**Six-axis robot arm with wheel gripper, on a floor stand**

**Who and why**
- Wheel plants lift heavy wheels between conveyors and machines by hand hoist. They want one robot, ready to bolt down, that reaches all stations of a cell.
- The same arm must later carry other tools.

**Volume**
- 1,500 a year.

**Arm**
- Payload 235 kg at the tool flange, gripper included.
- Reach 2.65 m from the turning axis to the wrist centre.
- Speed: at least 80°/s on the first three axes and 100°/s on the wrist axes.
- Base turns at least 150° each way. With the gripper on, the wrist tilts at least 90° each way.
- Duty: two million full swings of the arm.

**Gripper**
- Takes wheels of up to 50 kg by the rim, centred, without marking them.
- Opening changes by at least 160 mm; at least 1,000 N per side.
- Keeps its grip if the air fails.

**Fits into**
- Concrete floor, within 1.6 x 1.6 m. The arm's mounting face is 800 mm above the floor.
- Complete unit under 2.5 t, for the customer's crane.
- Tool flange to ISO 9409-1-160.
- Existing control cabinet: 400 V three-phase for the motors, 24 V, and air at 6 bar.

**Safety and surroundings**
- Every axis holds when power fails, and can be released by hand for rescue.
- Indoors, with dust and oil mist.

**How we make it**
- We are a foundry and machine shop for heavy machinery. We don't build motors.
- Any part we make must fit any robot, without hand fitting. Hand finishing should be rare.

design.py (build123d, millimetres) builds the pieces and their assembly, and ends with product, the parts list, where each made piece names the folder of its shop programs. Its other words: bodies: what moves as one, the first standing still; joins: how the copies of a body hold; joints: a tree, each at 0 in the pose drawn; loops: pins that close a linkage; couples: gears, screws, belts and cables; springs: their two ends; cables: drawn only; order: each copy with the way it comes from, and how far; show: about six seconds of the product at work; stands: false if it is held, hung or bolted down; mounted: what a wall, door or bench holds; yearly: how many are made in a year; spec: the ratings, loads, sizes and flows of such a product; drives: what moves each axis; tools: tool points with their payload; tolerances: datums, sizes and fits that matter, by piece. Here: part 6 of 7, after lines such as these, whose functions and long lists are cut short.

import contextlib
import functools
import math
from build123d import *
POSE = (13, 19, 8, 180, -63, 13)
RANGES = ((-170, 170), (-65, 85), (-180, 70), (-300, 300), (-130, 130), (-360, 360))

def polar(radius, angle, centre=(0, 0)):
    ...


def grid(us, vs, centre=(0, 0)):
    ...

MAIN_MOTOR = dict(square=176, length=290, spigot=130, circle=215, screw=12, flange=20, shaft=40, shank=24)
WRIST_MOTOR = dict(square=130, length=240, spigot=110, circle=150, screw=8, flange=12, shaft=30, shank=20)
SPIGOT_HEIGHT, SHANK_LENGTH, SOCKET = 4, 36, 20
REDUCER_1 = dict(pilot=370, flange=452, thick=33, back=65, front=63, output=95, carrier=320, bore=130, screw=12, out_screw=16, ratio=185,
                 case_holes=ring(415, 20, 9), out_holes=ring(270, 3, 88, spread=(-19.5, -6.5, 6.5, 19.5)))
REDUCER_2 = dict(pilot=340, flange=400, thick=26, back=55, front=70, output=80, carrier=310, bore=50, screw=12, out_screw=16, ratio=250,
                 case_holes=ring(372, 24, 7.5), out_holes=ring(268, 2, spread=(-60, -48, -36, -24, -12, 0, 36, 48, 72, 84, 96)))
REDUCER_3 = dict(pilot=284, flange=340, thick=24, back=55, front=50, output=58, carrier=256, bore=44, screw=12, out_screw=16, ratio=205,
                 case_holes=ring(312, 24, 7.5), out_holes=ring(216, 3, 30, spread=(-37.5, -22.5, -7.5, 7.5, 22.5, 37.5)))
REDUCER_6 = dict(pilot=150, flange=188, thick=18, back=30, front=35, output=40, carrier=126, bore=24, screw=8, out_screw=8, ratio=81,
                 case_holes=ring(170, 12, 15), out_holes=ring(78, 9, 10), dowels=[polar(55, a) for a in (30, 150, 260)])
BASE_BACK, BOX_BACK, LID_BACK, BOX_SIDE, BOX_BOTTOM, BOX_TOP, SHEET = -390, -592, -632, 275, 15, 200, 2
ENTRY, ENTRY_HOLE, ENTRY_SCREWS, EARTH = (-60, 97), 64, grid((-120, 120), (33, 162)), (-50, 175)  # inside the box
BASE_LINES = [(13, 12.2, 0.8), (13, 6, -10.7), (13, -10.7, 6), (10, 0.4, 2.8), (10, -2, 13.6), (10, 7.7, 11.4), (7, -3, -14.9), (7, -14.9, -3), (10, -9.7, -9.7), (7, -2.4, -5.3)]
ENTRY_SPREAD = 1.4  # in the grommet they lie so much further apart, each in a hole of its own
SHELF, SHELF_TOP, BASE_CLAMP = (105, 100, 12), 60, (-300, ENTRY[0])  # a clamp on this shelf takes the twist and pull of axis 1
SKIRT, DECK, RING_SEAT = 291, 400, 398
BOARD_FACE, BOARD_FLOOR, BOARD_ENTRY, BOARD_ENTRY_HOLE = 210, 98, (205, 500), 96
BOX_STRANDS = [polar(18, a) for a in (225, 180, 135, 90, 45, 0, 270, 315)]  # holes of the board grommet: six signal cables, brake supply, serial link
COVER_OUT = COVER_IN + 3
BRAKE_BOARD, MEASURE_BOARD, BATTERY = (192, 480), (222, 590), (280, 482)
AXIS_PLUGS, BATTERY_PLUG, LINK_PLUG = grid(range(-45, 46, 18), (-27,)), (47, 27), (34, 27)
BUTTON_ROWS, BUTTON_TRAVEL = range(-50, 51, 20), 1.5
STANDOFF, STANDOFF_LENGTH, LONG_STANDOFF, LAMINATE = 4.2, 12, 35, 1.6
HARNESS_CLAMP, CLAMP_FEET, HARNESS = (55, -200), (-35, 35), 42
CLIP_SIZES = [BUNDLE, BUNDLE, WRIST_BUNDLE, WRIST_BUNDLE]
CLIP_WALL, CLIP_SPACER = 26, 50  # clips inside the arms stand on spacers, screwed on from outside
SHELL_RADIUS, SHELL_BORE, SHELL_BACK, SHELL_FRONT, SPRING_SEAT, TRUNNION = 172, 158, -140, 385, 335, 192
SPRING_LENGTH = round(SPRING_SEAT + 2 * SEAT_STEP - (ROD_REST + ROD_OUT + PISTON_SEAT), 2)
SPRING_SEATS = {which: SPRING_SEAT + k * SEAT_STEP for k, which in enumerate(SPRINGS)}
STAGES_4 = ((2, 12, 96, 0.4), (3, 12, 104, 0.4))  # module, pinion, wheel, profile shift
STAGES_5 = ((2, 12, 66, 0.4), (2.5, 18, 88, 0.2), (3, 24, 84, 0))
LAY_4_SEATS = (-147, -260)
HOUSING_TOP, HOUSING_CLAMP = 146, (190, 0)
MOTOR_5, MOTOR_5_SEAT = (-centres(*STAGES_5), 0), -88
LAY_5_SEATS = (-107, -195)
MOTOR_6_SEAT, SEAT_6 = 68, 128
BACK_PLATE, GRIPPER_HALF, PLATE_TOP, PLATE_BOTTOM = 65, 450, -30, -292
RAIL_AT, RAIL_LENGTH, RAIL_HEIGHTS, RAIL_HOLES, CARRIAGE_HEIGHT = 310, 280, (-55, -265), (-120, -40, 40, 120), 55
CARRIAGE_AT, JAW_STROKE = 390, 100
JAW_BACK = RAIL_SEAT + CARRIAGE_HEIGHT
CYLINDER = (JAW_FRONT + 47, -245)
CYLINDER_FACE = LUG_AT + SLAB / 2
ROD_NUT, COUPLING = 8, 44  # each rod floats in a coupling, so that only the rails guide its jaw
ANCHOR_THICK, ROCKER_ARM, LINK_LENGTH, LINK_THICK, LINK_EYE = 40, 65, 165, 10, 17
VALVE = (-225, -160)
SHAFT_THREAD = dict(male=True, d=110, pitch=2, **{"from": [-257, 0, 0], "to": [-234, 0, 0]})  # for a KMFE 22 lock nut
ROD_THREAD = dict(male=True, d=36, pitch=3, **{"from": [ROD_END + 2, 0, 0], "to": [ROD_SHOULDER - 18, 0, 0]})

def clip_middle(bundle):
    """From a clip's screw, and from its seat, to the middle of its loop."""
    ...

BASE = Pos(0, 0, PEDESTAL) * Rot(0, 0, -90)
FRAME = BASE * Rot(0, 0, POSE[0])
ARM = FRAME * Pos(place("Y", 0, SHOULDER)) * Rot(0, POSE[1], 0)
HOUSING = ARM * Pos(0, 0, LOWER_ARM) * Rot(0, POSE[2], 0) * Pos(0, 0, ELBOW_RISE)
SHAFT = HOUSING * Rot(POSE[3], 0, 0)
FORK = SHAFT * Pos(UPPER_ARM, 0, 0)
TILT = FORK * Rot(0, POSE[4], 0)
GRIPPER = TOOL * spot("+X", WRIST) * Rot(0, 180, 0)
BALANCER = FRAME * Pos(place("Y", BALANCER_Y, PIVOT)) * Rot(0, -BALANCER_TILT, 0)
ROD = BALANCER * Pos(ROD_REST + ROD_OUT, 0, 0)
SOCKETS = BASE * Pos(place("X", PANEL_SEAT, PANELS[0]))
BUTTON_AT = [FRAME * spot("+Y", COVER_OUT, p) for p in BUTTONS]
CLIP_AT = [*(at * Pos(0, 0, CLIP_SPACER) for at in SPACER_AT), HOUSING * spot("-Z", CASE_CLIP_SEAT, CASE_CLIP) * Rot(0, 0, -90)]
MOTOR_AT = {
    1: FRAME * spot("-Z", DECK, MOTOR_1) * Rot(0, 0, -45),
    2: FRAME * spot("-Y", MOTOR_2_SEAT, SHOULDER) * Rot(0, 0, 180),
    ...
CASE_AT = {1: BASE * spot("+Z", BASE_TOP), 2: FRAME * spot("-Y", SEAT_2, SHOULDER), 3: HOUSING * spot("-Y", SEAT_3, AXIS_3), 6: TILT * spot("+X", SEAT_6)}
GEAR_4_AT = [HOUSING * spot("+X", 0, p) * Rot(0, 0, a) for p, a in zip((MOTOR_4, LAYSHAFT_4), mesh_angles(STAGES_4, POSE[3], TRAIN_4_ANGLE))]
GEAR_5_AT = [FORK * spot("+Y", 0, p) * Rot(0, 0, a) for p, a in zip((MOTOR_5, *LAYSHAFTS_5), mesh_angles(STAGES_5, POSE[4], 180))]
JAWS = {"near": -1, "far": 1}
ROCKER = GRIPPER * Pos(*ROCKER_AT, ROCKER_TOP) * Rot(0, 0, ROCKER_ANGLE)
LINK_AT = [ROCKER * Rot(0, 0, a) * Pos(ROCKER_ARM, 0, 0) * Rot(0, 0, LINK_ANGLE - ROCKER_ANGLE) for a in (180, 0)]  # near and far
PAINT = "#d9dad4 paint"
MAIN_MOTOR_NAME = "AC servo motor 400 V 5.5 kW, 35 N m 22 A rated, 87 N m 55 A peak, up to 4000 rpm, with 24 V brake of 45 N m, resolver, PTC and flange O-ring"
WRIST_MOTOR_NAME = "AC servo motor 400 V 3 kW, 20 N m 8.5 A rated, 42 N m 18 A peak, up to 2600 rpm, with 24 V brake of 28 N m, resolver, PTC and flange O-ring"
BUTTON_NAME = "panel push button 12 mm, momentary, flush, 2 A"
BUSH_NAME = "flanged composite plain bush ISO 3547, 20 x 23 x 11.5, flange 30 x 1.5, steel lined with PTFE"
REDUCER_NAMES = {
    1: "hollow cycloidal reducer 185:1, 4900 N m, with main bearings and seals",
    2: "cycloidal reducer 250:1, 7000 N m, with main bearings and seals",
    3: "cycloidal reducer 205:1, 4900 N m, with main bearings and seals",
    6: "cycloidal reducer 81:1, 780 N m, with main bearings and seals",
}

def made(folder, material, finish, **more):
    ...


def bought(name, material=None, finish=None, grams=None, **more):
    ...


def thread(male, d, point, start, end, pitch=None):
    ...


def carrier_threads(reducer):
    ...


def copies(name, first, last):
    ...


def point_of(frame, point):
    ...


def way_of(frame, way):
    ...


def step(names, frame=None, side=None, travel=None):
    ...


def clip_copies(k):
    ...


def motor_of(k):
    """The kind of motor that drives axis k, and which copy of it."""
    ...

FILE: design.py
def motor_with_pinion(k, pinion):
    """The motor's maker presses the pinion into the bare rotor, on an anvil, and builds the motor round it: no bearing takes the press's force."""
    motor, copy = motor_of(k)
    still = [f"{motor} motor {name}-{copy}" for name in ("case", "stator", "brake", "resolver")] + copies(f"{motor} motor bearing", 2 * copy - 1, 2 * copy)
    rotor = {"group": f"rotor {k}", "steps": [step([f"{motor} motor rotor-{copy}"]), step([pinion], MOTOR_AT[k], "+Z", 50)]}
    return [{"group": f"motor {k}", "steps": [rotor, step([*still, f"@rotor {k}"])]}, step([f"@motor {k}"], MOTOR_AT[k], "-Z", 330)]


def joint(name, on, moves, frame, side, kind="hinge", **more):
    return dict(name=name, type=kind, on=on, moves=moves, at=point_of(frame, (0, 0, 0)), axis=way_of(frame, side), **more)


def robot_axis(k, on, moves, frame, side):
    return joint(f"axis {k}", on, moves, frame, side, range=[end - POSE[k - 1] for end in RANGES[k - 1]])


def spur(follows, drive, stage, pinion, wheel):
    return dict(follows=follows, drive=drive, ratio=-stage[2] / stage[1], between=[pinion, wheel])


def cycloidal(k, reducer):
    return dict(follows=f"rotor {k}", drive=f"axis {k}", ratio=reducer["ratio"], between=[f"Reducer {k} input gear-1", f"Reducer {k} crank-1"], unit=True)


def servo(k, rated, peak, speed):
    motor, copy = motor_of(k)
    return dict(joint=f"axis {k}", by=[f"{motor} motor stator-{copy}", f"{motor} motor rotor-{copy}"], rated=rated, peak=peak, speed=speed, brake=True)


def via(body, frame, *points):
    """Way points of a cable, each a place and a heading in the frame."""
    return [[body, point_of(frame, p[:3]), way_of(frame, p[3:])] for p in points]

def through_clip(k, body, way):
    reach, loop = clip_middle(CLIP_SIZES[k - 1])
    return via(body, CLIP_AT[k - 1], (reach, 0, loop, 0, way, 0))


def strand(route, u, v):
    """One cable of a bundle: it keeps its place (u, v) beside the bundle's middle line."""
    points, before = [], Vector(route[0][2])
    across = before.cross(Vector(0, 0, 1)).normalized()
    for body, point, heading in route:
        ahead = Vector(heading)
        across, before = across - (before + ahead) * across.dot(ahead) / (1 + before.dot(ahead)), ahead
        points.append([body, [round(c, 2) for c in Vector(point) + across * u + across.cross(ahead) * v], heading])
    return points


def backward(points):
    return [[body, point, [-c for c in heading]] for body, point, heading in points[::-1]]


def cable(d, finish, *stretches):
    return dict(d=d, finish=finish, through=[point for stretch in stretches for point in stretch])


BLACK, GREY, BLUE = "black rubber", "grey rubber", "#1c46b4 plastic"
TRUNK = [  # the harness, from the base's clamp to the wrist
    *via("base", BASE, (-235, ENTRY[0] - 4.5, 88.5, 1, 0, 0), (-162, -32, 82, 1, 0.8, -0.15), (-90, 0, 75, 1, 0, 0), (0, 0, 165, 0, 0, 1)),
    *via("frame", FRAME, (0, 0, DECK - 5, 0, 0, 1), (17, -70, 468, 0.25, -1, 0), (*HARNESS_CLAMP, DECK + HARNESS / 2, 0, -1, 0), (85, -310, 530, 0.3, -0.3, 1)),
    *via("lower arm", ARM, (-10, -315, 50, 0.5, 0.2, 0.85), (82, -292, 290, 0.1, 0, 1)), *through_clip(1, "lower arm", -1), *through_clip(2, "lower arm", -1),
    *via("lower arm", ARM, (10, -340, 1000, -0.2, -0.3, 1), (-10, -412, 1200, 0, 0, 1)),
    *via("arm housing", HOUSING, (-15, -368, 5, 0.3, 0.6, 0.75), (125, -175, 155, 0.5, 0.85, 0.3), (*HOUSING_CLAMP, HOUSING_TOP + HARNESS / 2, 0, 1, 0), (195, 160, 20, 0, 0.15, -1),
         (110, 262, -150, -0.85, 0.3, -0.2)), *through_clip(4, "arm housing", -1),
    *via("arm housing", HOUSING, (-350, 195, -128, -0.55, -0.8, 0.25), (-400, 65, -48, 0, -0.8, 0.6), (-315, 0, 0, 1, 0, 0)),
    *via("upper arm", SHAFT, (300, 0, 0, 1, 0, 0)), *through_clip(3, "upper arm", -1),
]
AT_DECK, AT_CLAMP, AT_ELBOW = 5, 6, 17  # where cables leave or join the trunk
INTO_BOX = via("frame", FRAME, (185, -30, 490, 0.5, 1, 0), *((BOARD_ENTRY[0], y, BOARD_ENTRY[1], 0, 1, 0) for y in (BOARD_FLOOR - 28, BOARD_FLOOR)))
PLUG_LEVELS = {MEASURE_BOARD: COVER_OUT - STANDOFF_LENGTH - 9, BRAKE_BOARD: COVER_OUT - LONG_STANDOFF - 9}
SOCKET_5, SOCKET_6 = MOTOR_5_SEAT + WRIST_MOTOR["length"] - 46, MOTOR_6_SEAT - WRIST_MOTOR["length"] + 46


def from_panel(socket, u=0, v=0):
    return via("base", SOCKETS, (11, socket[0] + u, socket[1] + v, 1, 0, 0))


def from_box(k, *socket):
    """One of the base's lines: from its socket, through its hole in the grommet and through the clamp."""
    _, y, z = BASE_LINES[k - 1]
    clamped = [(BASE_CLAMP[0] + x, BASE_CLAMP[1] + y, SHELF_TOP + HARNESS / 2 + z, 1, 0, 0) for x in (-12, 12)]
    return from_panel(*socket) + via("base", BASE, (BASE_BACK - 2, ENTRY[0] + ENTRY_SPREAD * y, ENTRY[1] + ENTRY_SPREAD * z, 1, 0, 0), *clamped)


def to_wrist(d, before, beyond):
    """A line that runs the whole trunk, by its angle in the bundle: round the cable of motor 3 before the elbow, and closed up beyond it."""
    wide, closed = {10: (12, 5.8), 7: (13, 9.8)}[d]
    return strand(TRUNK, *polar(wide, before))[:AT_ELBOW] + strand(TRUNK, *polar(closed, beyond))[AT_ELBOW:]


def to_board(board, point):
    return via("frame", FRAME, (board[0] + point[0], PLUG_LEVELS[board], board[1] + point[1], 0, 1, 0))


def from_board(k, board=MEASURE_BOARD, plugs=AXIS_PLUGS):
    return backward(strand(INTO_BOX, *BOX_STRANDS[k - 1]) + to_board(board, plugs[k - 1]))


def to_main_motor(k, body, v):
    return via(body, MOTOR_AT[k], (MAIN_MOTOR["square"] / 2 + SOCKET, v, 28 - MAIN_MOTOR["length"], -1, 0, 0))


def to_motor_4(v):
    return via("arm housing", MOTOR_AT[4], (WRIST_MOTOR["square"] / 2 + SOCKET / 2, v, 10 - WRIST_MOTOR["length"], 0, 0, 1))


def to_motor_5(z):
    return via("upper arm", FORK, (-505, 5, z, 1, 0.1, 0), (MOTOR_5[0] - 75, 75, z, 0, 1, 0), (MOTOR_5[0] - 75, SOCKET_5, z, 0, 1, 0))


def through_wrist(s, y, z):
    """Past one side of motor 5, along the cable cheek and in through the trunnion."""
    return (via("upper arm", FORK, (-515, 15 + y, 30 * s, 1, 0.3, 0.5 * s), (-445, 62 + y, 76 * s, 1, 0.8, 0.25 * s), (-375, 120 + y, 79 * s, 1, 0.8, 0), (-280, 150 + y, 70 * s, 1, 0.1, -0.25 * s), (-45, 166, z, 1, 0, 0))
            + via("tilt housing", TILT, (13, 115, z, 0, -1, 0), (-28, 74, z, -1, 0, 0), (-70, 74, z, -1, 0, 0)))


def air_tube(jaw, port, v, under, loop):
    """From a port of the valve, under the back plate, to one end of a cylinder."""
    s, nose = JAWS[jaw], BACK_PLATE - 112
    rear = via(f"{jaw} jaw", GRIPPER, (CYLINDER[0] + 18, s * (CYLINDER_FACE + 20), CYLINDER[1] - 46, 0, s, 0)) * (port > 20)
    return cable(8, BLUE, via("tool", GRIPPER, (nose, VALVE[0] + 4.2 * s, VALVE[1] + v, -1, 0, 0), (loop, VALVE[0] + 40 + 10 * s, -235 + v / 2, 0, 0.5, -1), (-20, under - 20, -312, 1, 0.4, 0), (100, under, -302, 1, 0, 0.1)),
                 rear, via(f"{jaw} jaw", GRIPPER, (CYLINDER[0], s * (CYLINDER_FACE + port - 9), CYLINDER[1] - 46, 0, s, 0)))


product = {
    "name": "Six-axis industrial robot, 235 kg and 2.65 m, with pedestal and gripper",
    "yearly": 1500,
    "pieces": {
        "Oil plug": bought("screw plug DIN908 M20x1.5, steel, hexagon socket 10, with sealing ring", "steel", "zinc steel", 40, threads=[thread(True, 20, (0, 0), 0, -12, 1.5)]),
        "Level plug": bought("screw plug DIN908 M20x1.5, steel, hexagon socket 10, with sealing ring", "steel", "zinc steel", 40, threads=[thread(True, 20, (0, 0), 0, -12, 1.5)]),
        "Drain plug": bought("magnetic screw plug DIN908 M20x1.5, steel, hexagon socket 10, with sealing ring", "steel", "zinc steel", 40, threads=[thread(True, 20, (0, 0), 0, -12, 1.5)]),
        "Dowel pin": bought("hardened dowel pin ISO 8734 8 m6 x 24", "steel", "ground steel", 9),
        "Diamond pin": bought("hardened diamond locating pin, straight, 8 p6 x 24", "steel", "ground steel", 8),
        "Floor plate": made("floor_plate", "mild steel S235", "#2b302c paint"),
        "Top plate": made("top_plate", "mild steel S235", "#2b302c paint"),
        "Column": made("column", "mild steel S235", "#2b302c paint"),
        "Tie": made("tie", "mild steel S235", "#2b302c paint"),
        "Guide pin": made("guide_pin", "steel C45", "steel"),
        "Diamond guide pin": made("diamond_guide_pin", "steel C45", "steel"),
        "Sync plate": made("sync_plate", "steel DC01", "zinc steel"),
        "Sync screw": bought("ISO4762 M4x8", finish="zinc steel"),
        "Sync post": bought("hexagon spacer bolt M8 x 30 + 10, 13 across flats", "steel", "zinc steel", 38, threads=[thread(True, 8, (0, 0), 0, -10)]),
        "Notch screw": bought("ISO4762 M12x16", finish="blackened steel"),
        "Anchor stud": bought("chemical anchor stud M16, as far as it stands above the floor", "steel", "zinc steel", 120, threads=[thread(True, 16, (0, 0), 0, 78)]),
        "Anchor washer": bought("ISO7089 M16"),
        "Anchor nut": bought("ISO4032 M16"),
        "Base": made("base", "ductile iron", PAINT),
        "Frame": made("frame", "ductile iron", PAINT),
        "Cradle": made("cradle", "ductile iron", PAINT),
        "Balancer shell": made("balancer_shell", "ductile iron", PAINT),
        "Balancer cover": made("balancer_cover", "ductile iron", PAINT),
        "Lower arm": made("lower_arm", "ductile iron", PAINT),
        "Arm housing": made("arm_housing", "ductile iron", PAINT),
        "Wrist fork": made("wrist_fork", "ductile iron", PAINT),
        "Tilt housing": made("tilt_housing", "ductile iron", PAINT),
        "Reducer 1 case": bought(REDUCER_NAMES[1], "steel", PAINT, 38000),
        "Reducer 1 carrier": bought(REDUCER_NAMES[1], "steel", "steel", 44000),
        "Reducer 1 disc": bought(REDUCER_NAMES[1], "steel", "ground steel", 6000),
        "Reducer 1 crank": bought(REDUCER_NAMES[1], "steel", "ground steel", 1900),
        "Reducer 1 bearing": bought(REDUCER_NAMES[1], "steel", "ground steel", 1900),
        "Reducer 1 case screw": bought("ISO4762 M12x55 12.9", finish=PAINT),
        "Axis 1 seal": bought("rotary shaft seal 370 x 410 x 15, type A, nbr", "rubber", "black rubber", 620),
        "Reducer 1 output screw": bought("ISO4762 M16x180 12.9", finish="blackened steel"),
        "Base washer": bought("ISO7089 M24", finish="blackened steel"),
        "Base bolt": bought("ISO4017 M24x90", finish="blackened steel"),
        "Protection tube": made("protection_tube", "aluminium 6061-T6", "aluminium"),
        "Protection ring": made("protection_ring", "aluminium 6061-T6", "aluminium"),
        "Stop pin": made("stop_pin", "alloy steel 42CrMo4", PAINT),
        "Tube O-ring": bought("ORING 124x3.5"),
        "Ring screw": bought("ISO4762 M6x20", finish="blackened steel"),
        "Stop pin screw": bought("ISO4026 M10x30"),
        "Main motor case": bought(MAIN_MOTOR_NAME, "aluminium", PAINT, 6400),
        "Main motor stator": bought(MAIN_MOTOR_NAME, "copper and electrical steel", "copper", 11200),
        "Main motor rotor": bought(MAIN_MOTOR_NAME, "steel", "steel", 6100),
        "Main motor brake": bought(MAIN_MOTOR_NAME, "steel", "blackened steel", 3000),
        "Main motor resolver": bought(MAIN_MOTOR_NAME, "steel", "brass", 200),
        "Main motor bearing": bought(MAIN_MOTOR_NAME, "bearing steel", "ground steel", 300),
        "Reducer 1 input gear": bought(REDUCER_NAMES[1], "steel", "ground steel", 450),
        "Main motor screw": bought("ISO4762 M12x35", finish="blackened steel"),
        "Harness clamp": made("harness_clamp", "steel DC01", "zinc steel"),
        "Harness shield": made("harness_shield", "steel DC01", PAINT),
        "Shield screw": bought("ISO4762 M8x12", finish="zinc steel"),
        "Clamp screw": bought("ISO4762 M6x12", finish="zinc steel"),
        "Clamp liner": bought("split cable clamp insert of EPDM, 42 x 43, grips a bundle of 34", "rubber", "black rubber", 34),
        "Harness clip": bought("P-clip DIN 3016, 34 mm, band 20 wide, rubber-lined steel, M8", "steel", "zinc steel", 27),
        "Clip liner": bought("P-clip DIN 3016, 34 mm, band 20 wide, rubber-lined steel, M8", "rubber", "black rubber", 5),
        "Wrist clip": bought("P-clip DIN 3016, 26 mm, band 20 wide, rubber-lined steel, M8", "steel", "zinc steel", 22),
        "Wrist clip liner": bought("P-clip DIN 3016, 26 mm, band 20 wide, rubber-lined steel, M8", "rubber", "black rubber", 4),
        "Clip screw": bought("ISO4762 M8x16", finish="zinc steel"),
        "Clip spacer": bought("hexagon spacer M8 x 50, 13 across flats, tapped at both ends", "steel", "zinc steel", 45, threads=[thread(False, 8, (0, 0), 0, 16), thread(False, 8, (0, 0), CLIP_SPACER, CLIP_SPACER - 16)]),
        "Spacer screw": bought("ISO4762 M8x40", finish=PAINT),
        "Reducer 2 case": bought(REDUCER_NAMES[2], "steel", PAINT, 21000),
        "Reducer 2 carrier": bought(REDUCER_NAMES[2], "steel", "steel", 42000, threads=carrier_threads(REDUCER_2)),
        "Reducer 2 disc": bought(REDUCER_NAMES[2], "steel", "ground steel", 8500),
        "Reducer 2 crank": bought(REDUCER_NAMES[2], "steel", "ground steel", 1300),
        "Reducer 2 bearing": bought(REDUCER_NAMES[2], "steel", "ground steel", 1800),
        "Reducer 2 case screw": bought("ISO4762 M12x50 12.9", finish=PAINT),
        "Reducer 2 input gear": bought(REDUCER_NAMES[2], "steel", "ground steel", 450),
        "Damper": bought("stop buffer block 44 x 44 x 35, polyurethane rubber 90 Shore A on a steel back, for an M8 screw", "rubber", "#c9cac4 rubber", 110),
        "Damper screw": bought("ISO4762 M8x16", finish="zinc steel"),
        "Wrist damper": bought("stop buffer block 36 x 26 x 15, polyurethane rubber 95 Shore A on a steel back, for an M6 screw", "rubber", "black rubber", 35),
        "Wrist damper screw": bought("ISO4762 M6x16", finish="zinc steel"),
        "Pad plate": made("pad_plate", "steel DC01", "black paint"),
        "Pad screw": bought("ISO4762 M8x16", finish="zinc steel"),
        "Arm screw": bought("ISO4762 M16x50 12.9", finish=PAINT),
        "Cradle screw": bought("ISO4762 M16x55 12.9", finish="blackened steel"),
        "Eye screw": bought("ISO4762 M6x8", finish=PAINT),
        "Cradle dowel": bought("hardened dowel pin ISO 8734 16 m6 x 40", "steel", "ground steel", 63),
        "Cradle diamond pin": bought("hardened diamond locating pin, straight, 16 p6 x 40", "steel", "ground steel", 52),
        "Guide tube": made("guide_tube", "steel C45", "steel"),
        "Guide bush": bought("sintered bronze bush ISO 2795, 50 x 60 x 60, bore 50 H7 once pressed into 60 H7", "sintered bronze", "bronze", 350),
        "Wiper flange": made("wiper_flange", "aluminium 6061-T6", PAINT),
        "Rod wiper": bought("rod wiper seal 50 x 62 x 7, nbr", "rubber", "black rubber", 12),
        "Wiper screw": bought("ISO4762 M8x20", finish=PAINT),
        "Piston rod": made("piston_rod", "alloy steel 42CrMo4", "chrome", threads=[ROD_THREAD]),
        "Eye bearing outer ring": bought("spherical roller bearing 22206, 30 x 62 x 20", "bearing steel 100Cr6", "ground steel", 145),
        "Eye bearing inner ring": bought("spherical roller bearing 22206, 30 x 62 x 20", "bearing steel 100Cr6", "ground steel", 145),
        "Eye circlip": bought("internal circlip DIN 472 62 x 2", "spring steel", "blackened steel", 12),
        "Eye seal": bought("rotary shaft seal 38 x 62 x 7, type A, nbr", "rubber", "black rubber", 20),
        "Eye relief seal": bought("rotary shaft seal 38 x 55 x 7, type A, nbr", "rubber", "black rubber", 14),  # lip outward: old grease leaves under it
        "Grease nipple": bought("grease nipple M6, DIN 71412 A, straight", "steel", "zinc steel", 3.1, threads=[thread(True, 6, (0, 0), 0, -5.5)]),
        "Outer spring": made("outer_spring", "spring steel", "blackened steel"),
        "Inner spring": made("inner_spring", "spring steel", "blackened steel"),
        "Core spring": made("core_spring", "spring steel", "blackened steel"),
        "Piston": made("piston", "ductile iron", "cast iron"),
        "Piston nut": bought("all-metal prevailing-torque hexagon nut ISO 10513 M36 x 3, class 10", "steel", "blackened steel", 400, threads=[thread(False, 36, (0, 0), 0, 36, 3)]),
        "Balancer screw": bought("ISO4762 M12x40", finish=PAINT),
        "Balancer cap": made("balancer_cap", "aluminium 6061-T6", PAINT),
        "Cap screw": bought("ISO4762 M8x20", finish=PAINT),
        "Pivot pin": made("pivot_pin", "alloy steel 42CrMo4", "steel"),
        "Pivot screw": bought("ISO4762 M16x70 12.9", finish="blackened steel"),
        "Pivot spacer": made("pivot_spacer", "steel C45", "steel"),
        "Pivot bearing outer ring": bought("deep groove ball bearing 6308, 40 x 90 x 23", "bearing steel 100Cr6", "ground steel", 320),
        "Pivot bearing inner ring": bought("deep groove ball bearing 6308, 40 x 90 x 23", "bearing steel 100Cr6", "ground steel", 320),
        "Pivot seal": bought("rotary shaft seal 55 x 80 x 8, type A, nbr", "rubber", "black rubber", 35),
        "Pivot circlip": bought("internal circlip DIN 472 90 x 3", "spring steel", "blackened steel", 33),
        "Pivot cap": bought("end cap seal VK 90 x 10, nbr", "rubber", "#c9cac4 rubber", 45),
        "Ear pin": made("ear_pin", "alloy steel 42CrMo4", "steel"),
        "Ear spacer": made("ear_spacer", "steel C45", "steel"),
        "Ear screw": bought("ISO4762 M6x16", finish="blackened steel"),
        "Front bearing outer ring": bought("taper roller bearing 32932, 160 x 220 x 38", "bearing steel 100Cr6", "ground steel", 2100),
        "Front bearing inner ring": bought("taper roller bearing 32932, 160 x 220 x 38", "bearing steel 100Cr6", "ground steel", 2100),
        "Rear bearing outer ring": bought("taper roller bearing 32926, 130 x 180 x 32", "bearing steel 100Cr6", "ground steel", 1200),
        "Rear bearing inner ring": bought("taper roller bearing 32926, 130 x 180 x 32", "bearing steel 100Cr6", "ground steel", 1200),
        "Layshaft bearing outer ring": bought("tapered roller bearing ISO 355 4CC, bore 25, outside 47, width 15", "bearing steel 100Cr6", "ground steel", 55),
        "Layshaft bearing inner ring": bought("tapered roller bearing ISO 355 4CC, bore 25, outside 47, width 15", "bearing steel 100Cr6", "ground steel", 55),
        "Front seal": bought("rotary shaft seal 190 x 220 x 13, type A, nbr", "rubber", "black rubber", 190),
        "Arm shaft": made("arm_shaft", "ductile iron", PAINT, threads=[SHAFT_THREAD]),
        "Layshaft 4": made("layshaft_4", "case-hardening steel 16MnCr5", "ground steel"),
        "First wheel 4": made("first_wheel_4", "case-hardening steel 16MnCr5", "ground steel"),
        "Main wheel 4": made("main_wheel_4", "case-hardening steel 16MnCr5", "ground steel"),
        "First layshaft 5": made("first_layshaft_5", "case-hardening steel 16MnCr5", "ground steel"),
        "Second layshaft 5": made("second_layshaft_5", "case-hardening steel 16MnCr5", "ground steel"),
        "First wheel 5": made("first_wheel_5", "case-hardening steel 16MnCr5", "ground steel"),
        "Second wheel 5": made("second_wheel_5", "case-hardening steel 16MnCr5", "ground steel"),
        "Main wheel 5": made("main_wheel_5", "case-hardening steel 16MnCr5", "ground steel"),
        "Key 8 wide": bought("parallel key DIN 6885 A 8 x 7 x 20", "steel C45", "steel", 8),
        "Key 10 wide": bought("parallel key DIN 6885 A 10 x 8 x 20", "steel C45", "steel", 11),
        "Key 32 wide": bought("parallel key DIN 6885 A 32 x 18 x 80", "steel C45", "steel", 330),
        "Shaft shim": bought("steel shim ring 120 x 129.5 x 2, from a set in steps of 0.02", "steel", "ground steel", 29),
        "Shaft nut": bought("slotted lock nut KMFE 22, M110 x 2", "steel", "blackened steel", 1100, threads=[thread(False, 110, (0, 0), 0, 21.5, 2), {**thread(False, 8, (55, 0), 12, 12), "from": [72.5, 0, 12]}]),
        "Shaft nut screw": bought("ISO4026 M8x16"),
        "Gear cover 4": made("gear_cover_4", "aluminium A356", PAINT),
        "Gear cover 5": made("gear_cover_5", "aluminium A356", PAINT),
        "Cable cover": made("cable_cover", "aluminium A356", PAINT),
        "Layshaft shim": bought("shim ring 37 x 47 x 0.5, steel, DIN 988", "steel", "steel", 3),
        "Rear seal": bought("rotary shaft seal 105 x 130 x 12, type A, nbr", "rubber", "black rubber", 80),
        "Cover 4 screw": bought("ISO4762 M10x50", finish=PAINT),
        "Cable guide": made("cable_guide", "aluminium 6061-T6", PAINT),
        "Cable liner": made("cable_liner", "PVC", "grey plastic"),
        "Guide screw": bought("ISO4762 M8x22", finish="blackened steel"),
        "Wrist motor case": bought(WRIST_MOTOR_NAME, "aluminium", PAINT, 3000),
        "Wrist motor stator": bought(WRIST_MOTOR_NAME, "copper and electrical steel", "copper", 4600),
        "Wrist motor rotor": bought(WRIST_MOTOR_NAME, "steel", "steel", 2600),
        "Wrist motor brake": bought(WRIST_MOTOR_NAME, "steel", "blackened steel", 1400),
        "Wrist motor resolver": bought(WRIST_MOTOR_NAME, "steel", "brass", 150),
        "Wrist motor bearing": bought(WRIST_MOTOR_NAME, "bearing steel", "ground steel", 150),
        "Motor pinion": made("motor_pinion", "case-hardening steel 16MnCr5", "ground steel"),
        "Wrist motor screw": bought("ISO4762 M8x22", finish="blackened steel"),
        "Reducer 3 case": bought(REDUCER_NAMES[3], "steel", PAINT, 14000),
        "Reducer 3 carrier": bought(REDUCER_NAMES[3], "steel", "steel", 24000, threads=carrier_threads(REDUCER_3)),
        "Reducer 3 disc": bought(REDUCER_NAMES[3], "steel", "ground steel", 5000),
        "Reducer 3 crank": bought(REDUCER_NAMES[3], "steel", "ground steel", 750),
        "Reducer 3 bearing": bought(REDUCER_NAMES[3], "steel", "ground steel", 1300),
        "Reducer 3 case screw": bought("ISO4762 M12x45 12.9", finish=PAINT),
        "Reducer 3 input gear": bought(REDUCER_NAMES[3], "steel", "ground steel", 450),
        "Tilt bearing outer ring": bought("angular contact ball bearing 71824, 120 x 150 x 16", "bearing steel 100Cr6", "ground steel", 300),
        "Tilt bearing inner ring": bought("angular contact ball bearing 71824, 120 x 150 x 16", "bearing steel 100Cr6", "ground steel", 300),
        "Tilt seal": bought("rotary shaft seal 120 x 140 x 8, type A, nbr", "rubber", "black rubber", 50),
        "Reducer 6 case": bought(REDUCER_NAMES[6], "steel", PAINT, 2800),
        "Reducer 6 carrier": bought(REDUCER_NAMES[6], "steel", "steel", 3500, threads=carrier_threads(REDUCER_6)),
        "Reducer 6 disc": bought(REDUCER_NAMES[6], "steel", "ground steel", 700),
        "Reducer 6 crank": bought(REDUCER_NAMES[6], "steel", "ground steel", 100),
        "Reducer 6 bearing": bought(REDUCER_NAMES[6], "steel", "ground steel", 350),
        "Reducer 6 case screw": bought("ISO4762 M8x30 12.9", finish=PAINT),
        "Reducer 6 input gear": bought(REDUCER_NAMES[6], "steel", "ground steel", 100),
        "Small oil plug": bought("screw plug DIN908 M10x1, steel, hexagon socket 5, with sealing ring", "steel", "zinc steel", 8, threads=[thread(True, 10, (0, 0), 0, -8, 1)]),
        "Wheel cap": bought("end cap seal VK 120 x 12, nbr", "rubber", "black rubber", 95),
        "Wheel diamond pin": bought("hardened diamond locating pin, straight, 12 p6 x 24", "steel", "ground steel", 17),
        "Wheel screw": bought("ISO4762 M12x60 12.9", finish="blackened steel"),
        "Tilt shim": bought("steel shim ring 120 x 130 x 0.5, from a set in steps of 0.02", "steel", "ground steel", 8),
        "Cable trunnion": made("cable_trunnion", "steel C45", "steel"),
        "Trunnion seal": bought("rotary shaft seal 130 x 150 x 10, type A, nbr", "rubber", "black rubber", 65),
        "Trunnion screw": bought("ISO4762 M10x60", finish="blackened steel"),
        "Trunnion grommet": bought("split cable insert of EPDM for a 50 bore, grips four cables of 7 to 10", "rubber", "black rubber", 28),
        "Cover 5 screw": bought("ISO4762 M8x35", finish=PAINT),
        "Cover gasket": made("cover_gasket", "rubber NBR", "black rubber"),
        "Cable cover screw": bought("ISO4762 M8x25", finish="blackened steel"),
        "Wrist screw": bought("ISO4762 M12x40", finish=PAINT),
        "Tube cover": made("tube_cover", "aluminium 5052-H32", "#4a4d4b paint"),
        "Tube cover screw": bought("ISO4762 M5x12", finish="blackened steel"),
        "Conduit holder": bought("conduit holder NW 29 with foot", "polyamide", "black plastic", 35),
        "Holder screw": bought("ISO4762 M5x12", finish="blackened steel"),
        "Tool disc": made("tool_disc", "alloy steel 42CrMo4", "blackened steel"),
        "Tool disc screw": bought("ISO4762 M8x25 12.9", finish="blackened steel"),
        "Tool disc dowel": bought("hardened diamond locating pin, straight, 8 p6 x 24", "steel", "ground steel", 8),  # relieved toward the axis; alone, the three bear the peak torque at 300 MPa
        "Tool disc O-ring": bought("ORING 44x3"),
        "Clinch nut": bought("CLINCH M4"),
        "Board grommet": bought("split multi-hole cable entry of EPDM for a 96 hole, IP65, seals and grips 8 cables of 7", "rubber", "black rubber", 240),
        "Blanking plug": bought("taper screw plug DIN 906 M10x1, steel, with thread sealant", "steel", "zinc steel", 4, threads=[thread(True, 10, (0, 0), 0, -8, 1)]),
        "Entry plate": made("entry_plate", "steel DC01", PAINT),
        "Board cover": made("board_cover", "steel DC01", PAINT),
        "Button guard": made("button_guard", "steel DC01", PAINT),
        "Battery hatch": made("battery_hatch", "steel DC01", PAINT),
        "Box lid": made("box_lid", "steel DC01", PAINT),
        "Blind panel": made("blind_panel", "steel DC01", PAINT),
        "Socket panel": made("socket_panel", "steel DC01", PAINT),
        "Box wall": made("box_wall", "steel DC01", PAINT),
        "Box floor": made("box_floor", "steel DC01", PAINT),
        "Box rim": made("box_rim", "steel DC01", PAINT),
        "Lid gasket": made("lid_gasket", "foam", "black rubber"),
        "Panel gasket": made("panel_gasket", "foam", "black rubber"),
        "Board gasket": made("board_gasket", "foam", "black rubber"),
        "Hatch gasket": made("hatch_gasket", "foam", "black rubber"),
        "Hatch screw": bought("ISO4762 M4x12", finish="zinc steel"),
        "Box screw": bought("ISO4762 M4x12", finish="zinc steel"),
        "Panel washer": bought("serrated lock washer DIN 6798 A 4.3, which bites through the paint", "spring steel", "zinc steel", 0.1),
        "Brake button body": bought(BUTTON_NAME, "stainless steel 304", "stainless steel", 5, threads=[thread(True, 12, (0, 0), 0, -12, 0.75)]),
        "Brake button": bought(BUTTON_NAME, "stainless steel 304", "stainless steel", 0.8),
        "Brake button nut": bought(BUTTON_NAME, "nickel brass", "nickel", 1.1, threads=[thread(False, 12, (0, 0), -2, -5, 0.75)]),
        "Long standoff": bought("STANDOFF M3x35"),
        "Standoff": bought("STANDOFF M3x12"),
        "Brake board": made("brake_board", "FR4", "green plastic"),
        "Measurement board": made("measurement_board", "FR4", "green plastic"),
        "Board screw": bought("ISO4762 M3x8", finish="zinc steel"),
        "Battery pack": bought("lithium battery pack 7.2 V 7 Ah in a closed holder with two threaded inserts, with fuse, blocking diode, lead and keyed plug", "plastic", "black plastic", 130, threads=[thread(False, 4, (0, v), 0, -8) for v in (-18, 18)]),
        "Panel screw": bought("ISO4762 M4x8", finish="zinc steel"),
        "Cover screw": bought("ISO4762 M6x16", finish="zinc steel"),
        "Base grommet": bought("split multi-hole cable entry of EPDM for a 64 hole, IP65, seals and grips 3 lines of 13, 4 of 10 and 3 of 7", "rubber", "black rubber", 35),
        "Clamp shelf": made("clamp_shelf", "aluminium 6061-T6", "aluminium"),
        "Shelf screw": bought("ISO4762 M6x16", finish="zinc steel"),
        "Base clamp liner": bought("split cable clamp insert of EPDM, 42 x 43, grips a bundle of 37", "rubber", "black rubber", 28),
        "Earth washer": bought("serrated lock washer DIN 6798 A 6.4, which bites through the paint", "spring steel", "zinc steel", 0.3),
        "Earth terminal": bought("crimp ring terminal M6, yellow, 4-6 mm2", "copper, tinned", "tin", 1.87),
        "Terminal sleeve": bought("crimp ring terminal M6, yellow, 4-6 mm2", "pvc", "yellow plastic", 0.19),
        "Earth screw": bought("ISO4762 M6x16", finish="zinc steel"),
        "Power socket": bought("heavy-duty connector socket, size 16B, 32 poles and earth, 500 V 16 A, keyed, with flange gasket", "aluminium", "grey paint", 260),
        "Socket screw": bought("ISO4762 M4x10", finish="zinc steel"),
        "Signal socket": bought("circular connector socket M23, 19 poles, 60 V 6 A, keyed, with O-ring", "brass", "nickel", 70, threads=[thread(True, 20, (0, 0), 0, -14, 1.5)]),
        "Air inlet": bought("bulkhead push-in fitting for 10 mm tube, 16 bar, with O-ring", "brass", "nickel", 55, threads=[thread(True, 20, (0, 0), 0, -14, 1.5)]),
        "Socket nut": bought("hex lock nut M20x1.5, 24 across flats, 3 high", "brass", "nickel", 5, threads=[thread(False, 20, (0, 0), 0, 3, 1.5)]),
        "Adapter plate": made("adapter_plate", "aluminium 6061-T6", "aluminium"),
        "Back plate": made("back_plate", "aluminium 6061-T6", "aluminium"),
        "Head plate": made("head_plate", "aluminium 6061-T6", "aluminium"),
        "Side plate": made("side_plate", "aluminium 6061-T6", "aluminium"),
        "Stiffener": made("stiffener", "mild steel S235", "zinc steel"),
        "Stiffener screw": bought("ISO4762 M10x50", finish="blackened steel"),
        "Rod anchor": made("rod_anchor", "aluminium 6061-T6", "aluminium"),
        "Rocker": made("rocker", "aluminium 6061-T6", "aluminium"),
        "Jaw link": made("jaw_link", "aluminium 6061-T6", "aluminium"),
        "Rocker sleeve": made("rocker_sleeve", "steel C45", "blackened steel"),
        "Link sleeve": made("link_sleeve", "steel C45", "blackened steel"),
        "Rocker bush": bought(BUSH_NAME, "steel", "tin", 12),
        "Link bush": bought(BUSH_NAME, "steel", "tin", 12),
        "Rocker screw": bought("ISO4762 M10x60", finish="blackened steel"),
        "Link screw": bought("ISO4762 M10x30", finish="blackened steel"),
        "Bracket": made("bracket", "aluminium 6061-T6", "aluminium"),
        "Valve block": made("valve_block", "aluminium 6061-T6", "aluminium"),
        "Jaw plate": made("jaw_plate", "aluminium 6061-T6", "#1d201e paint"),
        "Finger": made("finger", "aluminium 6061-T6", "#1d201e paint"),
        "Gusset": made("gusset", "aluminium 6061-T6", "#1d201e paint"),
        "Cylinder lug": made("cylinder_lug", "aluminium 6061-T6", "#1d201e paint"),
        "Rest finger": made("rest_finger", "aluminium 6061-T6", "#1d201e paint"),
        "Adapter cone": made("adapter_cone", "aluminium A356", "aluminium"),
        "Tool dowel": bought("hardened diamond locating pin, straight, 12 p6 x 24", "steel", "ground steel", 17),
        "Gripper dowel": bought("hardened dowel pin ISO 8734 8 m6 x 24", "steel", "ground steel", 9),
        "Gripper diamond pin": bought("hardened diamond locating pin, straight, 8 p6 x 24", "steel", "ground steel", 8),
        "Rod coupling": bought("self-aligning rod coupling M16 x 1.5, takes up 1 mm and 5 degrees, 11 kN", "steel", "zinc steel", 340, threads=[thread(True, 16, (0, 0), 0, -25, 1.5), thread(False, 16, (0, 0), COUPLING, COUPLING - 26, 1.5)]),
        "Rod nut": bought("ISO4035 M16x1.5"),
        "Tool screw": bought("ISO4762 M12x45", finish="blackened steel"),
        "Adapter screw": bought("ISO4762 M10x45", finish="blackened steel"),
        "Plate screw": bought("ISO4762 M10x40", finish="blackened steel"),
        "Cone screw": bought("ISO4762 M12x40", finish="blackened steel"),
        "Rail": bought("profile rail and carriage 35, standard, 280 long, 49.5 kN", "bearing steel", "ground steel", 1760),
        "Carriage": bought("profile rail and carriage 35, standard, 280 long, 49.5 kN", "bearing steel", "#7a2630 plastic", 1450, threads=[thread(False, 8, p, CARRIAGE_HEIGHT, CARRIAGE_HEIGHT - 12) for p in grid((-25, 25), (-25, 25))]),
        "Cylinder body": bought("pneumatic cylinder ISO 15552, bore 63, stroke 100, with flow controls and pilot-operated check valves, 1870 N at 6 bar", "aluminium", "#55595a paint", 1630, threads=[thread(False, 8, p, 0, -16) for p in grid((-28.25, 28.25), (-28.25, 28.25))]),
        "Cylinder rod": bought("pneumatic cylinder ISO 15552, bore 63, stroke 100, with flow controls and pilot-operated check valves, 1870 N at 6 bar", "chromed steel C45", "chrome", 670, threads=[thread(True, 16, (0, 0), 37, 69, 1.5)]),
        "Grip disc": made("grip_disc", "acetal (POM)", "#2530a8 plastic"),
        "Rest disc": made("rest_disc", "acetal (POM)", "#2530a8 plastic"),
        "Disc washer": bought("large washer ISO 7093, 8.4 x 24 x 2", "steel", "blackened steel", 6),
        "Disc nut": bought("ISO7040 M8", finish="blackened steel"),
        "Rail screw": bought("ISO4762 M8x35", finish="blackened steel"),
        "Finger screw": bought("ISO4762 M8x40", finish="blackened steel"),
        "Disc screw": bought("ISO4762 M8x65", finish="blackened steel"),
        "Lug screw": bought("ISO4762 M8x35", finish="blackened steel"),
        "Jaw screw": bought("ISO4762 M8x30", finish="blackened steel"),
        "Rest screw": bought("ISO4762 M8x20", finish="blackened steel"),
        "Rest disc screw": bought("ISO4762 M8x45", finish="blackened steel"),
        "Bracket screw": bought("ISO4762 M8x25", finish="blackened steel"),
        "End bracket": made("end_bracket", "aluminium 6061-T6", "aluminium"),
        "Block screw": bought("ISO4762 M8x55", finish="blackened steel"),
        "Solenoid valve": bought("pneumatic solenoid valve 5/2, G1/4, 24 V DC 3 W, two coils, with a push-in inlet, twin push-in outlets and silencers", "aluminium", "#a9ac96 paint", 420),
        "Valve screw": bought("ISO4762 M4x50", finish="zinc steel"),
        "Junction box": bought("junction box with conduit gland NW 29, tube union and terminals 24 V 4 A", "plastic", "grey plastic", 240),
        "Junction screw": bought("ISO4762 M6x16", finish="zinc steel"),
    },
    "bodies": {
        "base": ["Base-1"],
        "frame": [*copies("Oil plug", 2, 7), "Frame-1", "Cradle-1", "Reducer 1 carrier-1", *copies("Reducer 1 disc", 1, 2), *copies("Reducer 1 crank", 1, 3),
            "Axis 1 seal-1", *copies("Reducer 1 output screw", 1, 12), "Protection tube-1", "Protection ring-1", "Stop pin-1", *copies("Tube O-ring", 1, 2),
            *copies("Ring screw", 1, 3), "Stop pin screw-1", *copies("Main motor case", 1, 2), *copies("Main motor stator", 1, 2),
            *copies("Main motor brake", 1, 2), *copies("Main motor resolver", 1, 2), *copies("Main motor bearing", 1, 4), *copies("Main motor screw", 1, 8),
            "Harness clamp-1", *copies("Clamp screw", 1, 2), "Reducer 2 case-1", *copies("Reducer 2 bearing", 1, 2), *copies("Reducer 2 case screw", 1, 24),
            *copies("Cradle screw", 1, 4), *copies("Pivot bearing outer ring", 1, 2), *copies("Pivot seal", 1, 2), *copies("Pivot circlip", 1, 2),
            *copies("Pivot cap", 1, 2), *copies("Clinch nut", 1, 6), "Board grommet-1", *copies("Blanking plug", 1, 2), "Board cover-1", "Button guard-1", "Battery hatch-1",
            *copies("Standoff", 1, 4), "Brake board-1", "Measurement board-1", *copies("Board screw", 1, 8), "Battery pack-1", *copies("Panel screw", 1, 6),
            *copies("Cover screw", 1, 6), "Level plug-1", "Drain plug-1", "Clamp liner-1", "Cradle dowel-1", "Cradle diamond pin-1", "Board gasket-1", "Hatch gasket-1", *copies("Hatch screw", 1, 2),
            *copies("Long standoff", 1, 4), *copies("Brake button body", 1, 6), *copies("Brake button nut", 1, 6), "Sync post-2", *copies("Eye screw", 1, 4)],
        **{f"brake button {k}": [f"Brake button-{k}"] for k in range(1, 7)},
        "rotor 1": ["Main motor rotor-1", "Reducer 1 input gear-1"],
        "lower arm": ["Lower arm-1", "Reducer 2 carrier-1", *copies("Reducer 2 disc", 1, 2), *copies("Reducer 2 crank", 1, 3), *copies("Damper", 1, 4), *copies("Damper screw", 1, 4), "Pad plate-1",
            "Pad screw-1", *copies("Arm screw", 1, 40), "Eye bearing inner ring-1", "Ear pin-1", *copies("Ear spacer", 1, 2), *copies("Ear screw", 1, 2),
            "Reducer 3 carrier-1", *copies("Reducer 3 disc", 1, 2), *copies("Reducer 3 crank", 1, 3), "Grease nipple-1", *copies("Clip spacer", 1, 2), *copies("Spacer screw", 1, 2),
            *copies("Harness clip", 1, 2), *copies("Clip liner", 1, 2), *copies("Clip screw", 1, 2)],
        "rotor 2": ["Main motor rotor-2", "Reducer 2 input gear-1"],
        "balancer": ["Balancer shell-1", "Balancer cover-1", "Guide tube-1", *copies("Guide bush", 1, 2), "Wiper flange-1", "Rod wiper-1", *copies("Wiper screw", 1, 4), "Outer spring-1",
            "Inner spring-1", "Core spring-1", *copies("Balancer screw", 1, 9), "Balancer cap-1", *copies("Cap screw", 1, 4), *copies("Pivot pin", 1, 2),
            *copies("Pivot screw", 1, 2), *copies("Pivot spacer", 1, 2), *copies("Pivot bearing inner ring", 1, 2)],
        "balancer rod": ["Piston rod-1", "Eye bearing outer ring-1", "Piston-1", "Piston nut-1", "Eye circlip-1", "Eye seal-1", "Eye relief seal-1"],
        "arm housing": [*copies("Oil plug", 8, 10), "Level plug-2", "Dowel pin-1", "Diamond pin-1", "Arm housing-1", "Main motor case-3", "Main motor stator-3", "Main motor brake-3",
            "Main motor resolver-3", *copies("Main motor bearing", 5, 6), *copies("Main motor screw", 9, 12), "Harness clamp-2", *copies("Clamp screw", 3, 4),
            "Front bearing outer ring-1", "Rear bearing outer ring-1", *copies("Layshaft bearing outer ring", 1, 2), "Front seal-1", "Gear cover 4-1",
            "Layshaft shim-1", "Rear seal-1", *copies("Cover 4 screw", 1, 14), "Cable guide-1", "Cable liner-1", *copies("Guide screw", 1, 3), "Wrist motor case-1",
            "Wrist motor stator-1", "Wrist motor brake-1", "Wrist motor resolver-1", *copies("Wrist motor bearing", 1, 2), *copies("Wrist motor screw", 1, 4),
            "Reducer 3 case-1", *copies("Reducer 3 bearing", 1, 2), *copies("Reducer 3 case screw", 1, 24), "Clamp liner-2", *clip_copies(4), "Clip screw-4",
            "Harness shield-1", *copies("Shield screw", 1, 2)],
        "upper arm": [*copies("Oil plug", 11, 12), "Dowel pin-2", *copies("Diamond pin", 2, 3), "Wrist fork-1", "Front bearing inner ring-1", "Rear bearing inner ring-1",
            *copies("Layshaft bearing outer ring", 3, 6), "Arm shaft-1", "Main wheel 4-1", "Key 32 wide-1", "Shaft nut-1", "Gear cover 5-1", "Cable cover-1",
            *copies("Layshaft shim", 2, 3), "Wrist motor case-3", "Wrist motor stator-3", "Wrist motor brake-3", "Wrist motor resolver-3",
            *copies("Wrist motor bearing", 5, 6), *copies("Wrist motor screw", 9, 12), *copies("Tilt bearing outer ring", 1, 2), *copies("Tilt seal", 1, 2),
            "Trunnion seal-1", "Small oil plug-2", *copies("Wrist damper", 1, 2), *copies("Wrist damper screw", 1, 2),
            *copies("Cover 5 screw", 1, 22), "Cover gasket-1", *copies("Cable cover screw", 1, 8), *copies("Wrist screw", 1, 12), *copies("Tube cover", 1, 2),
            *copies("Tube cover screw", 1, 6), "Shaft shim-1", "Shaft nut screw-1", "Clip spacer-3", "Spacer screw-3", *clip_copies(3), "Clip screw-3"],
        "layshaft 4": [*copies("Layshaft bearing inner ring", 1, 2), "Layshaft 4-1", "First wheel 4-1", "Key 8 wide-1"],
        "rotor 4": ["Wrist motor rotor-1", "Motor pinion-1"],
        "rotor 3": ["Main motor rotor-3", "Reducer 3 input gear-1"],
        "tilt housing": [*copies("Wheel diamond pin", 1, 2), "Tilt housing-1", "Main wheel 5-1", "Wrist motor case-2", "Wrist motor stator-2", "Wrist motor brake-2", "Wrist motor resolver-2",
            *copies("Wrist motor bearing", 3, 4), *copies("Wrist motor screw", 5, 8), *copies("Tilt bearing inner ring", 1, 2), "Reducer 6 case-1",
            *copies("Reducer 6 bearing", 1, 2), *copies("Reducer 6 case screw", 1, 12), "Small oil plug-1", "Wheel cap-1", "Trunnion grommet-1",
            *copies("Wheel screw", 1, 10), "Tilt shim-1", "Cable trunnion-1", *copies("Trunnion screw", 1, 7), "Conduit holder-1", *copies("Holder screw", 1, 2)],
        "tool": ["Reducer 6 carrier-1", *copies("Reducer 6 disc", 1, 2), *copies("Reducer 6 crank", 1, 3), "Tool disc-1", *copies("Tool disc screw", 1, 9),
            "Adapter plate-1", "Back plate-1", "Head plate-1", *copies("Side plate", 1, 2), "Stiffener-1", *copies("Stiffener screw", 1, 4),
            "Rod anchor-1", "Rocker sleeve-1", "Rocker screw-1", "Bracket-1", "Valve block-1", "Rest finger-1",
            "Adapter cone-1", "Tool dowel-1", *copies("Tool screw", 1, 11), *copies("Adapter screw", 1, 6), *copies("Plate screw", 1, 11),
            *copies("Cone screw", 1, 6), *copies("Rail", 1, 4), *copies("Cylinder rod", 1, 2), "Rest disc-1", "Disc washer-7", "Disc nut-7",
            *copies("Rail screw", 1, 16), *copies("Rest screw", 1, 3), "Rest disc screw-1", *copies("Bracket screw", 1, 5), "End bracket-1",
            *copies("Block screw", 1, 2), "Solenoid valve-1", *copies("Valve screw", 1, 2), "Junction box-1", *copies("Junction screw", 1, 2),
            *copies("Tool disc dowel", 1, 3), "Tool disc O-ring-1", *copies("Gripper dowel", 1, 5), "Gripper diamond pin-1", *copies("Rod coupling", 1, 2), *copies("Rod nut", 1, 2)],
        "rotor 6": ["Wrist motor rotor-2", "Reducer 6 input gear-1"],
        "first layshaft 5": ["Layshaft bearing inner ring-3", "Layshaft bearing inner ring-5", "First layshaft 5-1", "First wheel 5-1", "Key 8 wide-2"],
        "second layshaft 5": ["Layshaft bearing inner ring-4", "Layshaft bearing inner ring-6", "Second layshaft 5-1", "Second wheel 5-1", "Key 10 wide-1"],
        "rotor 5": ["Wrist motor rotor-3", "Motor pinion-2"],

        "near jaw": ["Jaw plate-1", "Finger-1", "Gusset-1", "Cylinder lug-1", *copies("Carriage", 1, 2), "Cylinder body-1", *copies("Grip disc", 1, 3),
            *copies("Disc washer", 1, 3), *copies("Disc nut", 1, 3), *copies("Finger screw", 1, 7), *copies("Disc screw", 1, 3), *copies("Lug screw", 1, 6),
            *copies("Jaw screw", 1, 8), "Gripper dowel-6", "Gripper diamond pin-2", "Link sleeve-2", "Link screw-2"],
        "far jaw": ["Jaw plate-2", "Finger-2", "Gusset-2", "Cylinder lug-2", *copies("Carriage", 3, 4), "Cylinder body-2", *copies("Grip disc", 4, 6),
            *copies("Disc washer", 4, 6), *copies("Disc nut", 4, 6), *copies("Finger screw", 8, 14), *copies("Disc screw", 4, 6), *copies("Lug screw", 7, 12),
            *copies("Jaw screw", 9, 16), "Gripper dowel-7", "Gripper diamond pin-3", "Link sleeve-4", "Link screw-4"],
        "rocker": ["Rocker-1", *copies("Rocker bush", 1, 2), "Link sleeve-1", "Link screw-1", "Link sleeve-3", "Link screw-3"],
        "near link": ["Jaw link-1", *copies("Link bush", 1, 2)],
        "far link": ["Jaw link-2", *copies("Link bush", 3, 4)],
    },
    # The pedestal's welds are MAG fillets; the connector box's run all round and are tight. Screws are locked and sealed with thread compound;
    # the reducers' flanges and output faces and the gear covers lie on flange sealant.
    "joins": [
        *[[copy, "Floor plate-1", "weld"] for copy in copies("Column", 1, 4)],
        *[[copy, "Column-1", "weld"] for copy in ["Tie-1", "Tie-4"]],
        *[[copy, "Column-2", "weld"] for copy in ["Tie-2", "Tie-1"]],
        *[[copy, "Column-3", "weld"] for copy in ["Tie-3", "Tie-2"]],
        *[[copy, "Column-4", "weld"] for copy in ["Tie-4", "Tie-3"]],
        *[[copy, "Top plate-1", "weld"] for copy in copies("Column", 1, 4)],
        *[[copy, "Top plate-1", "press"] for copy in ["Guide pin-1", "Diamond guide pin-1"]],
        *[[copy, "Frame-1", "press"] for copy in ["Cradle dowel-1", "Cradle diamond pin-1"]],
        ["Axis 1 seal-1", "Frame-1", "press"],
        *[[copy, "Protection tube-1", "snap"] for copy in copies("Tube O-ring", 1, 2)],
        ["Reducer 1 input gear-1", "Main motor rotor-1", "press"],
        ["Reducer 2 input gear-1", "Main motor rotor-2", "press"],
        ["Guide tube-1", "Balancer shell-1", "press"],
        *[[copy, "Guide tube-1", "press"] for copy in copies("Guide bush", 1, 2)],
        ["Rod wiper-1", "Wiper flange-1", "press"],
        ["Eye bearing outer ring-1", "Piston rod-1", "press"],
        ["Eye circlip-1", "Piston rod-1", "snap"],
        ["Eye seal-1", "Piston rod-1", "press"],
        ["Eye relief seal-1", "Piston rod-1", "press"],
        ["Pivot seal-1", "Cradle-1", "press"],
        ["Pivot bearing outer ring-1", "Cradle-1", "press"],
        ["Pivot pin-1", "Balancer shell-1", "press"],
        ["Pivot bearing inner ring-1", "Pivot pin-1", "press"],
        ["Pivot circlip-1", "Cradle-1", "snap"],
        ["Pivot cap-1", "Cradle-1", "press"],
        ["Pivot seal-2", "Cradle-1", "press"],
        ["Pivot bearing outer ring-2", "Cradle-1", "press"],
        ["Pivot pin-2", "Balancer shell-1", "press"],
        ["Pivot bearing inner ring-2", "Pivot pin-2", "press"],
        ["Pivot circlip-2", "Cradle-1", "snap"],
        ["Pivot cap-2", "Cradle-1", "press"],
        ["Ear pin-1", "Lower arm-1", "press"],
        ["Eye bearing inner ring-1", "Ear pin-1", "press"],
        ["Front bearing outer ring-1", "Arm housing-1", "press"],
        ["Front bearing inner ring-1", "Arm shaft-1", "press"],
        ["Front seal-1", "Arm housing-1", "press"],
        ["Rear bearing outer ring-1", "Arm housing-1", "press"],
        ["Rear bearing inner ring-1", "Arm shaft-1", "press"],
        ["Main wheel 4-1", "Arm shaft-1", "press"],
        ["Layshaft bearing outer ring-1", "Arm housing-1", "press"],
        ["Layshaft bearing inner ring-1", "Layshaft 4-1", "press"],
        ["First wheel 4-1", "Layshaft 4-1", "press"],
        *[[copy, "Arm housing-1", "press"] for copy in ["Dowel pin-1", "Diamond pin-1"]],
        ["Layshaft bearing outer ring-2", "Gear cover 4-1", "press"],
        ["Layshaft bearing inner ring-2", "Layshaft 4-1", "press"],
        ["Rear seal-1", "Gear cover 4-1", "press"],
        ["Cable liner-1", "Cable guide-1", "glue"],
        ["Motor pinion-1", "Wrist motor rotor-1", "press"],
        ["Reducer 3 input gear-1", "Main motor rotor-3", "press"],
        ["Tilt seal-1", "Wrist fork-1", "press"],
        ["Tilt bearing outer ring-1", "Wrist fork-1", "press"],
        ["Tilt bearing inner ring-1", "Main wheel 5-1", "press"],
        ["Tilt seal-2", "Wrist fork-1", "press"],
        ["Tilt bearing outer ring-2", "Wrist fork-1", "press"],
        ["Tilt bearing inner ring-2", "Cable trunnion-1", "press"],
        ["Trunnion seal-1", "Wrist fork-1", "press"],
        ["Reducer 6 input gear-1", "Wrist motor rotor-2", "press"],
        *[[copy, "Tilt housing-1", "press"] for copy in copies("Wheel diamond pin", 1, 2)],
        *[[copy, "Reducer 6 carrier-1", "press"] for copy in copies("Tool disc dowel", 1, 3)],
        ["Trunnion grommet-1", "Cable trunnion-1", "press"],
        *[[f"Clamp liner-{k}", f"Harness clamp-{k}", "clamp"] for k in (1, 2)],
        ["Base clamp liner-1", "Harness clamp-3", "clamp"],
        ["Wheel cap-1", "Main wheel 5-1", "press"],
        ["Layshaft bearing outer ring-3", "Wrist fork-1", "press"],
        ["Layshaft bearing inner ring-3", "First layshaft 5-1", "press"],
        ["Layshaft bearing outer ring-4", "Wrist fork-1", "press"],
        ["Layshaft bearing inner ring-4", "Second layshaft 5-1", "press"],
        ["First wheel 5-1", "First layshaft 5-1", "press"],
        ["Second wheel 5-1", "Second layshaft 5-1", "press"],
        *[[copy, "Wrist fork-1", "press"] for copy in ["Dowel pin-2", "Diamond pin-2"]],
        ["Layshaft bearing outer ring-5", "Gear cover 5-1", "press"],
        ["Layshaft bearing inner ring-5", "First layshaft 5-1", "press"],
        ["Layshaft bearing outer ring-6", "Gear cover 5-1", "press"],
        ["Layshaft bearing inner ring-6", "Second layshaft 5-1", "press"],
        ["Motor pinion-2", "Wrist motor rotor-3", "press"],
        ["Diamond pin-3", "Wrist fork-1", "press"],
        ["Board grommet-1", "Frame-1", "snap"],
        *[[copy, "Board cover-1", "press"] for copy in copies("Clinch nut", 1, 6)],
        *[[copy, "Board cover-1", "press"] for copy in copies("Standoff", 1, 4) + copies("Long standoff", 1, 4)],
        ["Base grommet-1", "Entry plate-1", "snap"],
        *[[copy, "Box wall-1", "weld"] for copy in ["Box floor-1", "Entry plate-1", "Box rim-1"]],
        *[[copy, "Entry plate-1", "weld"] for copy in ["Box floor-1", "Box rim-1"]],
        *[[copy, "Box rim-1", "press"] for copy in copies("Clinch nut", 7, 13)],
        *[[copy, "Box wall-1", "press"] for copy in copies("Clinch nut", 14, 25)],
        *[[copy, "Socket panel-1", "press"] for copy in copies("Clinch nut", 26, 29)],
        ["Tool dowel-1", "Tool disc-1", "press"],
        *[[copy, "Rocker-1", "press"] for copy in copies("Rocker bush", 1, 2)],
        *[[f"Link bush-{k}", f"Jaw link-{(k + 1) // 2}", "press"] for k in range(1, 5)],
        *[[f"Gripper dowel-{k}", host, "press"] for k, host in enumerate(2 * copies("Side plate", 1, 2) + ["Adapter cone-1", *copies("Finger", 1, 2)], 1)],
        *[[f"Gripper diamond pin-{k}", host, "press"] for k, host in enumerate(["Adapter cone-1", *copies("Finger", 1, 2)], 1)],
    ],
    # The ranges are the controller's. Beyond them axis 1 meets its stop pin, and axes 2, 3 and 5 their dampers.
    # This gripper is wider than the tool flange: while it is fitted, the controller keeps axis 5 within 100 to 120 degrees each way, as axis 6 stands.
    "joints": [
        robot_axis(1, "base", "frame", CASE_AT[1], "+Z"),
        robot_axis(2, "frame", "lower arm", CASE_AT[2], "-Z"),
        robot_axis(3, "lower arm", "arm housing", CASE_AT[3], "-Z"),
        robot_axis(4, "arm housing", "upper arm", HOUSING, "+X"),
        robot_axis(5, "upper arm", "tilt housing", FORK, "+Y"),
        robot_axis(6, "tilt housing", "tool", CASE_AT[6], "+Z"),
        *[joint(f"rotor {k}", on, f"rotor {k}", MOTOR_AT[k], "-Z") for k, on in enumerate(("frame", "frame", "arm housing", "arm housing", "upper arm", "tilt housing"), 1)],
        joint("layshaft 4", "arm housing", "layshaft 4", GEAR_4_AT[1] * Pos(0, 0, LAY_4_SEATS[0]), "+Z"),
        joint("first layshaft 5", "upper arm", "first layshaft 5", GEAR_5_AT[1] * Pos(0, 0, LAY_5_SEATS[0]), "+Z"),
        joint("second layshaft 5", "upper arm", "second layshaft 5", GEAR_5_AT[2] * Pos(0, 0, LAY_5_SEATS[0]), "+Z"),
        joint("balancer swing", "frame", "balancer", BALANCER, "+Y"),
        joint("balancer rod", "balancer", "balancer rod", BALANCER * Pos(SPRING_SEAT, 0, 0), "+X", "slide"),
        *[joint(f"{jaw} jaw", "tool", f"{jaw} jaw", GRIPPER * Pos(JAW_BACK, s * CARRIAGE_AT, RAIL_HEIGHTS[0]), (0, -s, 0), "slide", range=[0, JAW_STROKE]) for jaw, s in JAWS.items()],
        joint("rocker", "tool", "rocker", ROCKER, "+Z"),
        *[joint(f"{jaw} link", "rocker", f"{jaw} link", at, "+Z") for jaw, at in zip(JAWS, LINK_AT)],
        *[joint(f"brake button {k}", "frame", f"brake button {k}", at, "-Z", "slide", range=[0, BUTTON_TRAVEL]) for k, at in enumerate(BUTTON_AT, 1)],
    ],
    "loops": [
        {"between": ["balancer rod", "lower arm"], "at": point_of(ROD, (0, 0, 0)), "axis": way_of(ROD, "+Y")},
        *[{"between": [f"{jaw} link", f"{jaw} jaw"], "at": point_of(at, (LINK_LENGTH, 0, 0)), "axis": way_of(at, "+Z")} for jaw, at in zip(JAWS, LINK_AT)],
    ],
    "couples": [
        cycloidal(1, REDUCER_1), cycloidal(2, REDUCER_2), cycloidal(3, REDUCER_3), cycloidal(6, REDUCER_6),
        spur("layshaft 4", "axis 4", STAGES_4[1], "Layshaft 4-1", "Main wheel 4-1"),
        spur("rotor 4", "layshaft 4", STAGES_4[0], "Motor pinion-1", "First wheel 4-1"),
        spur("second layshaft 5", "axis 5", STAGES_5[2], "Second layshaft 5-1", "Main wheel 5-1"),
        spur("first layshaft 5", "second layshaft 5", STAGES_5[1], "First layshaft 5-1", "Second wheel 5-1"),
        spur("rotor 5", "first layshaft 5", STAGES_5[0], "Motor pinion-2", "First wheel 5-1"),
    ],
    "springs": [{"copy": f"{which.title()} spring-1", "from": ["balancer", point_of(BALANCER, (seat, 0, 0))], "to": ["balancer rod", point_of(BALANCER, (seat - SPRING_LENGTH, 0, 0))]}
                for which, seat in SPRING_SEATS.items()],
    # Motor torque x ratio x 0.8 (0.98 a stage in the spur trains), and no more than the reducer or the teeth bear.
    # The balancer takes 3,100, 4,600 and 5,850 N m off axis 2 at 30, 45 and 60 degrees, which leaves its drive 6,300 N m at most with the rated load.
    # A jaw's peak is its cylinder's pull at 6 bar, and its rating 70% of that.
    "drives": [
        servo(1, 4900, 12200, 100), servo(2, 7000, 17400, 90), servo(3, 4900, 12200, 90), servo(4, 1320, 2750, 170), servo(5, 1320, 2750, 120), servo(6, 650, 1600, 190),
        *[dict(joint=f"{jaw} jaw", by=[f"Cylinder rod-{k}", f"Cylinder body-{k}"], rated=1170, peak=1680, speed=200) for k, jaw in enumerate(JAWS, 1)],
    ],
    "tools": [{"on": "Tool disc-1", "at": point_of(GRIPPER, (0, 0, 0)), "payload_kg": 235}],  # the gripper's own 80 kg is part of this
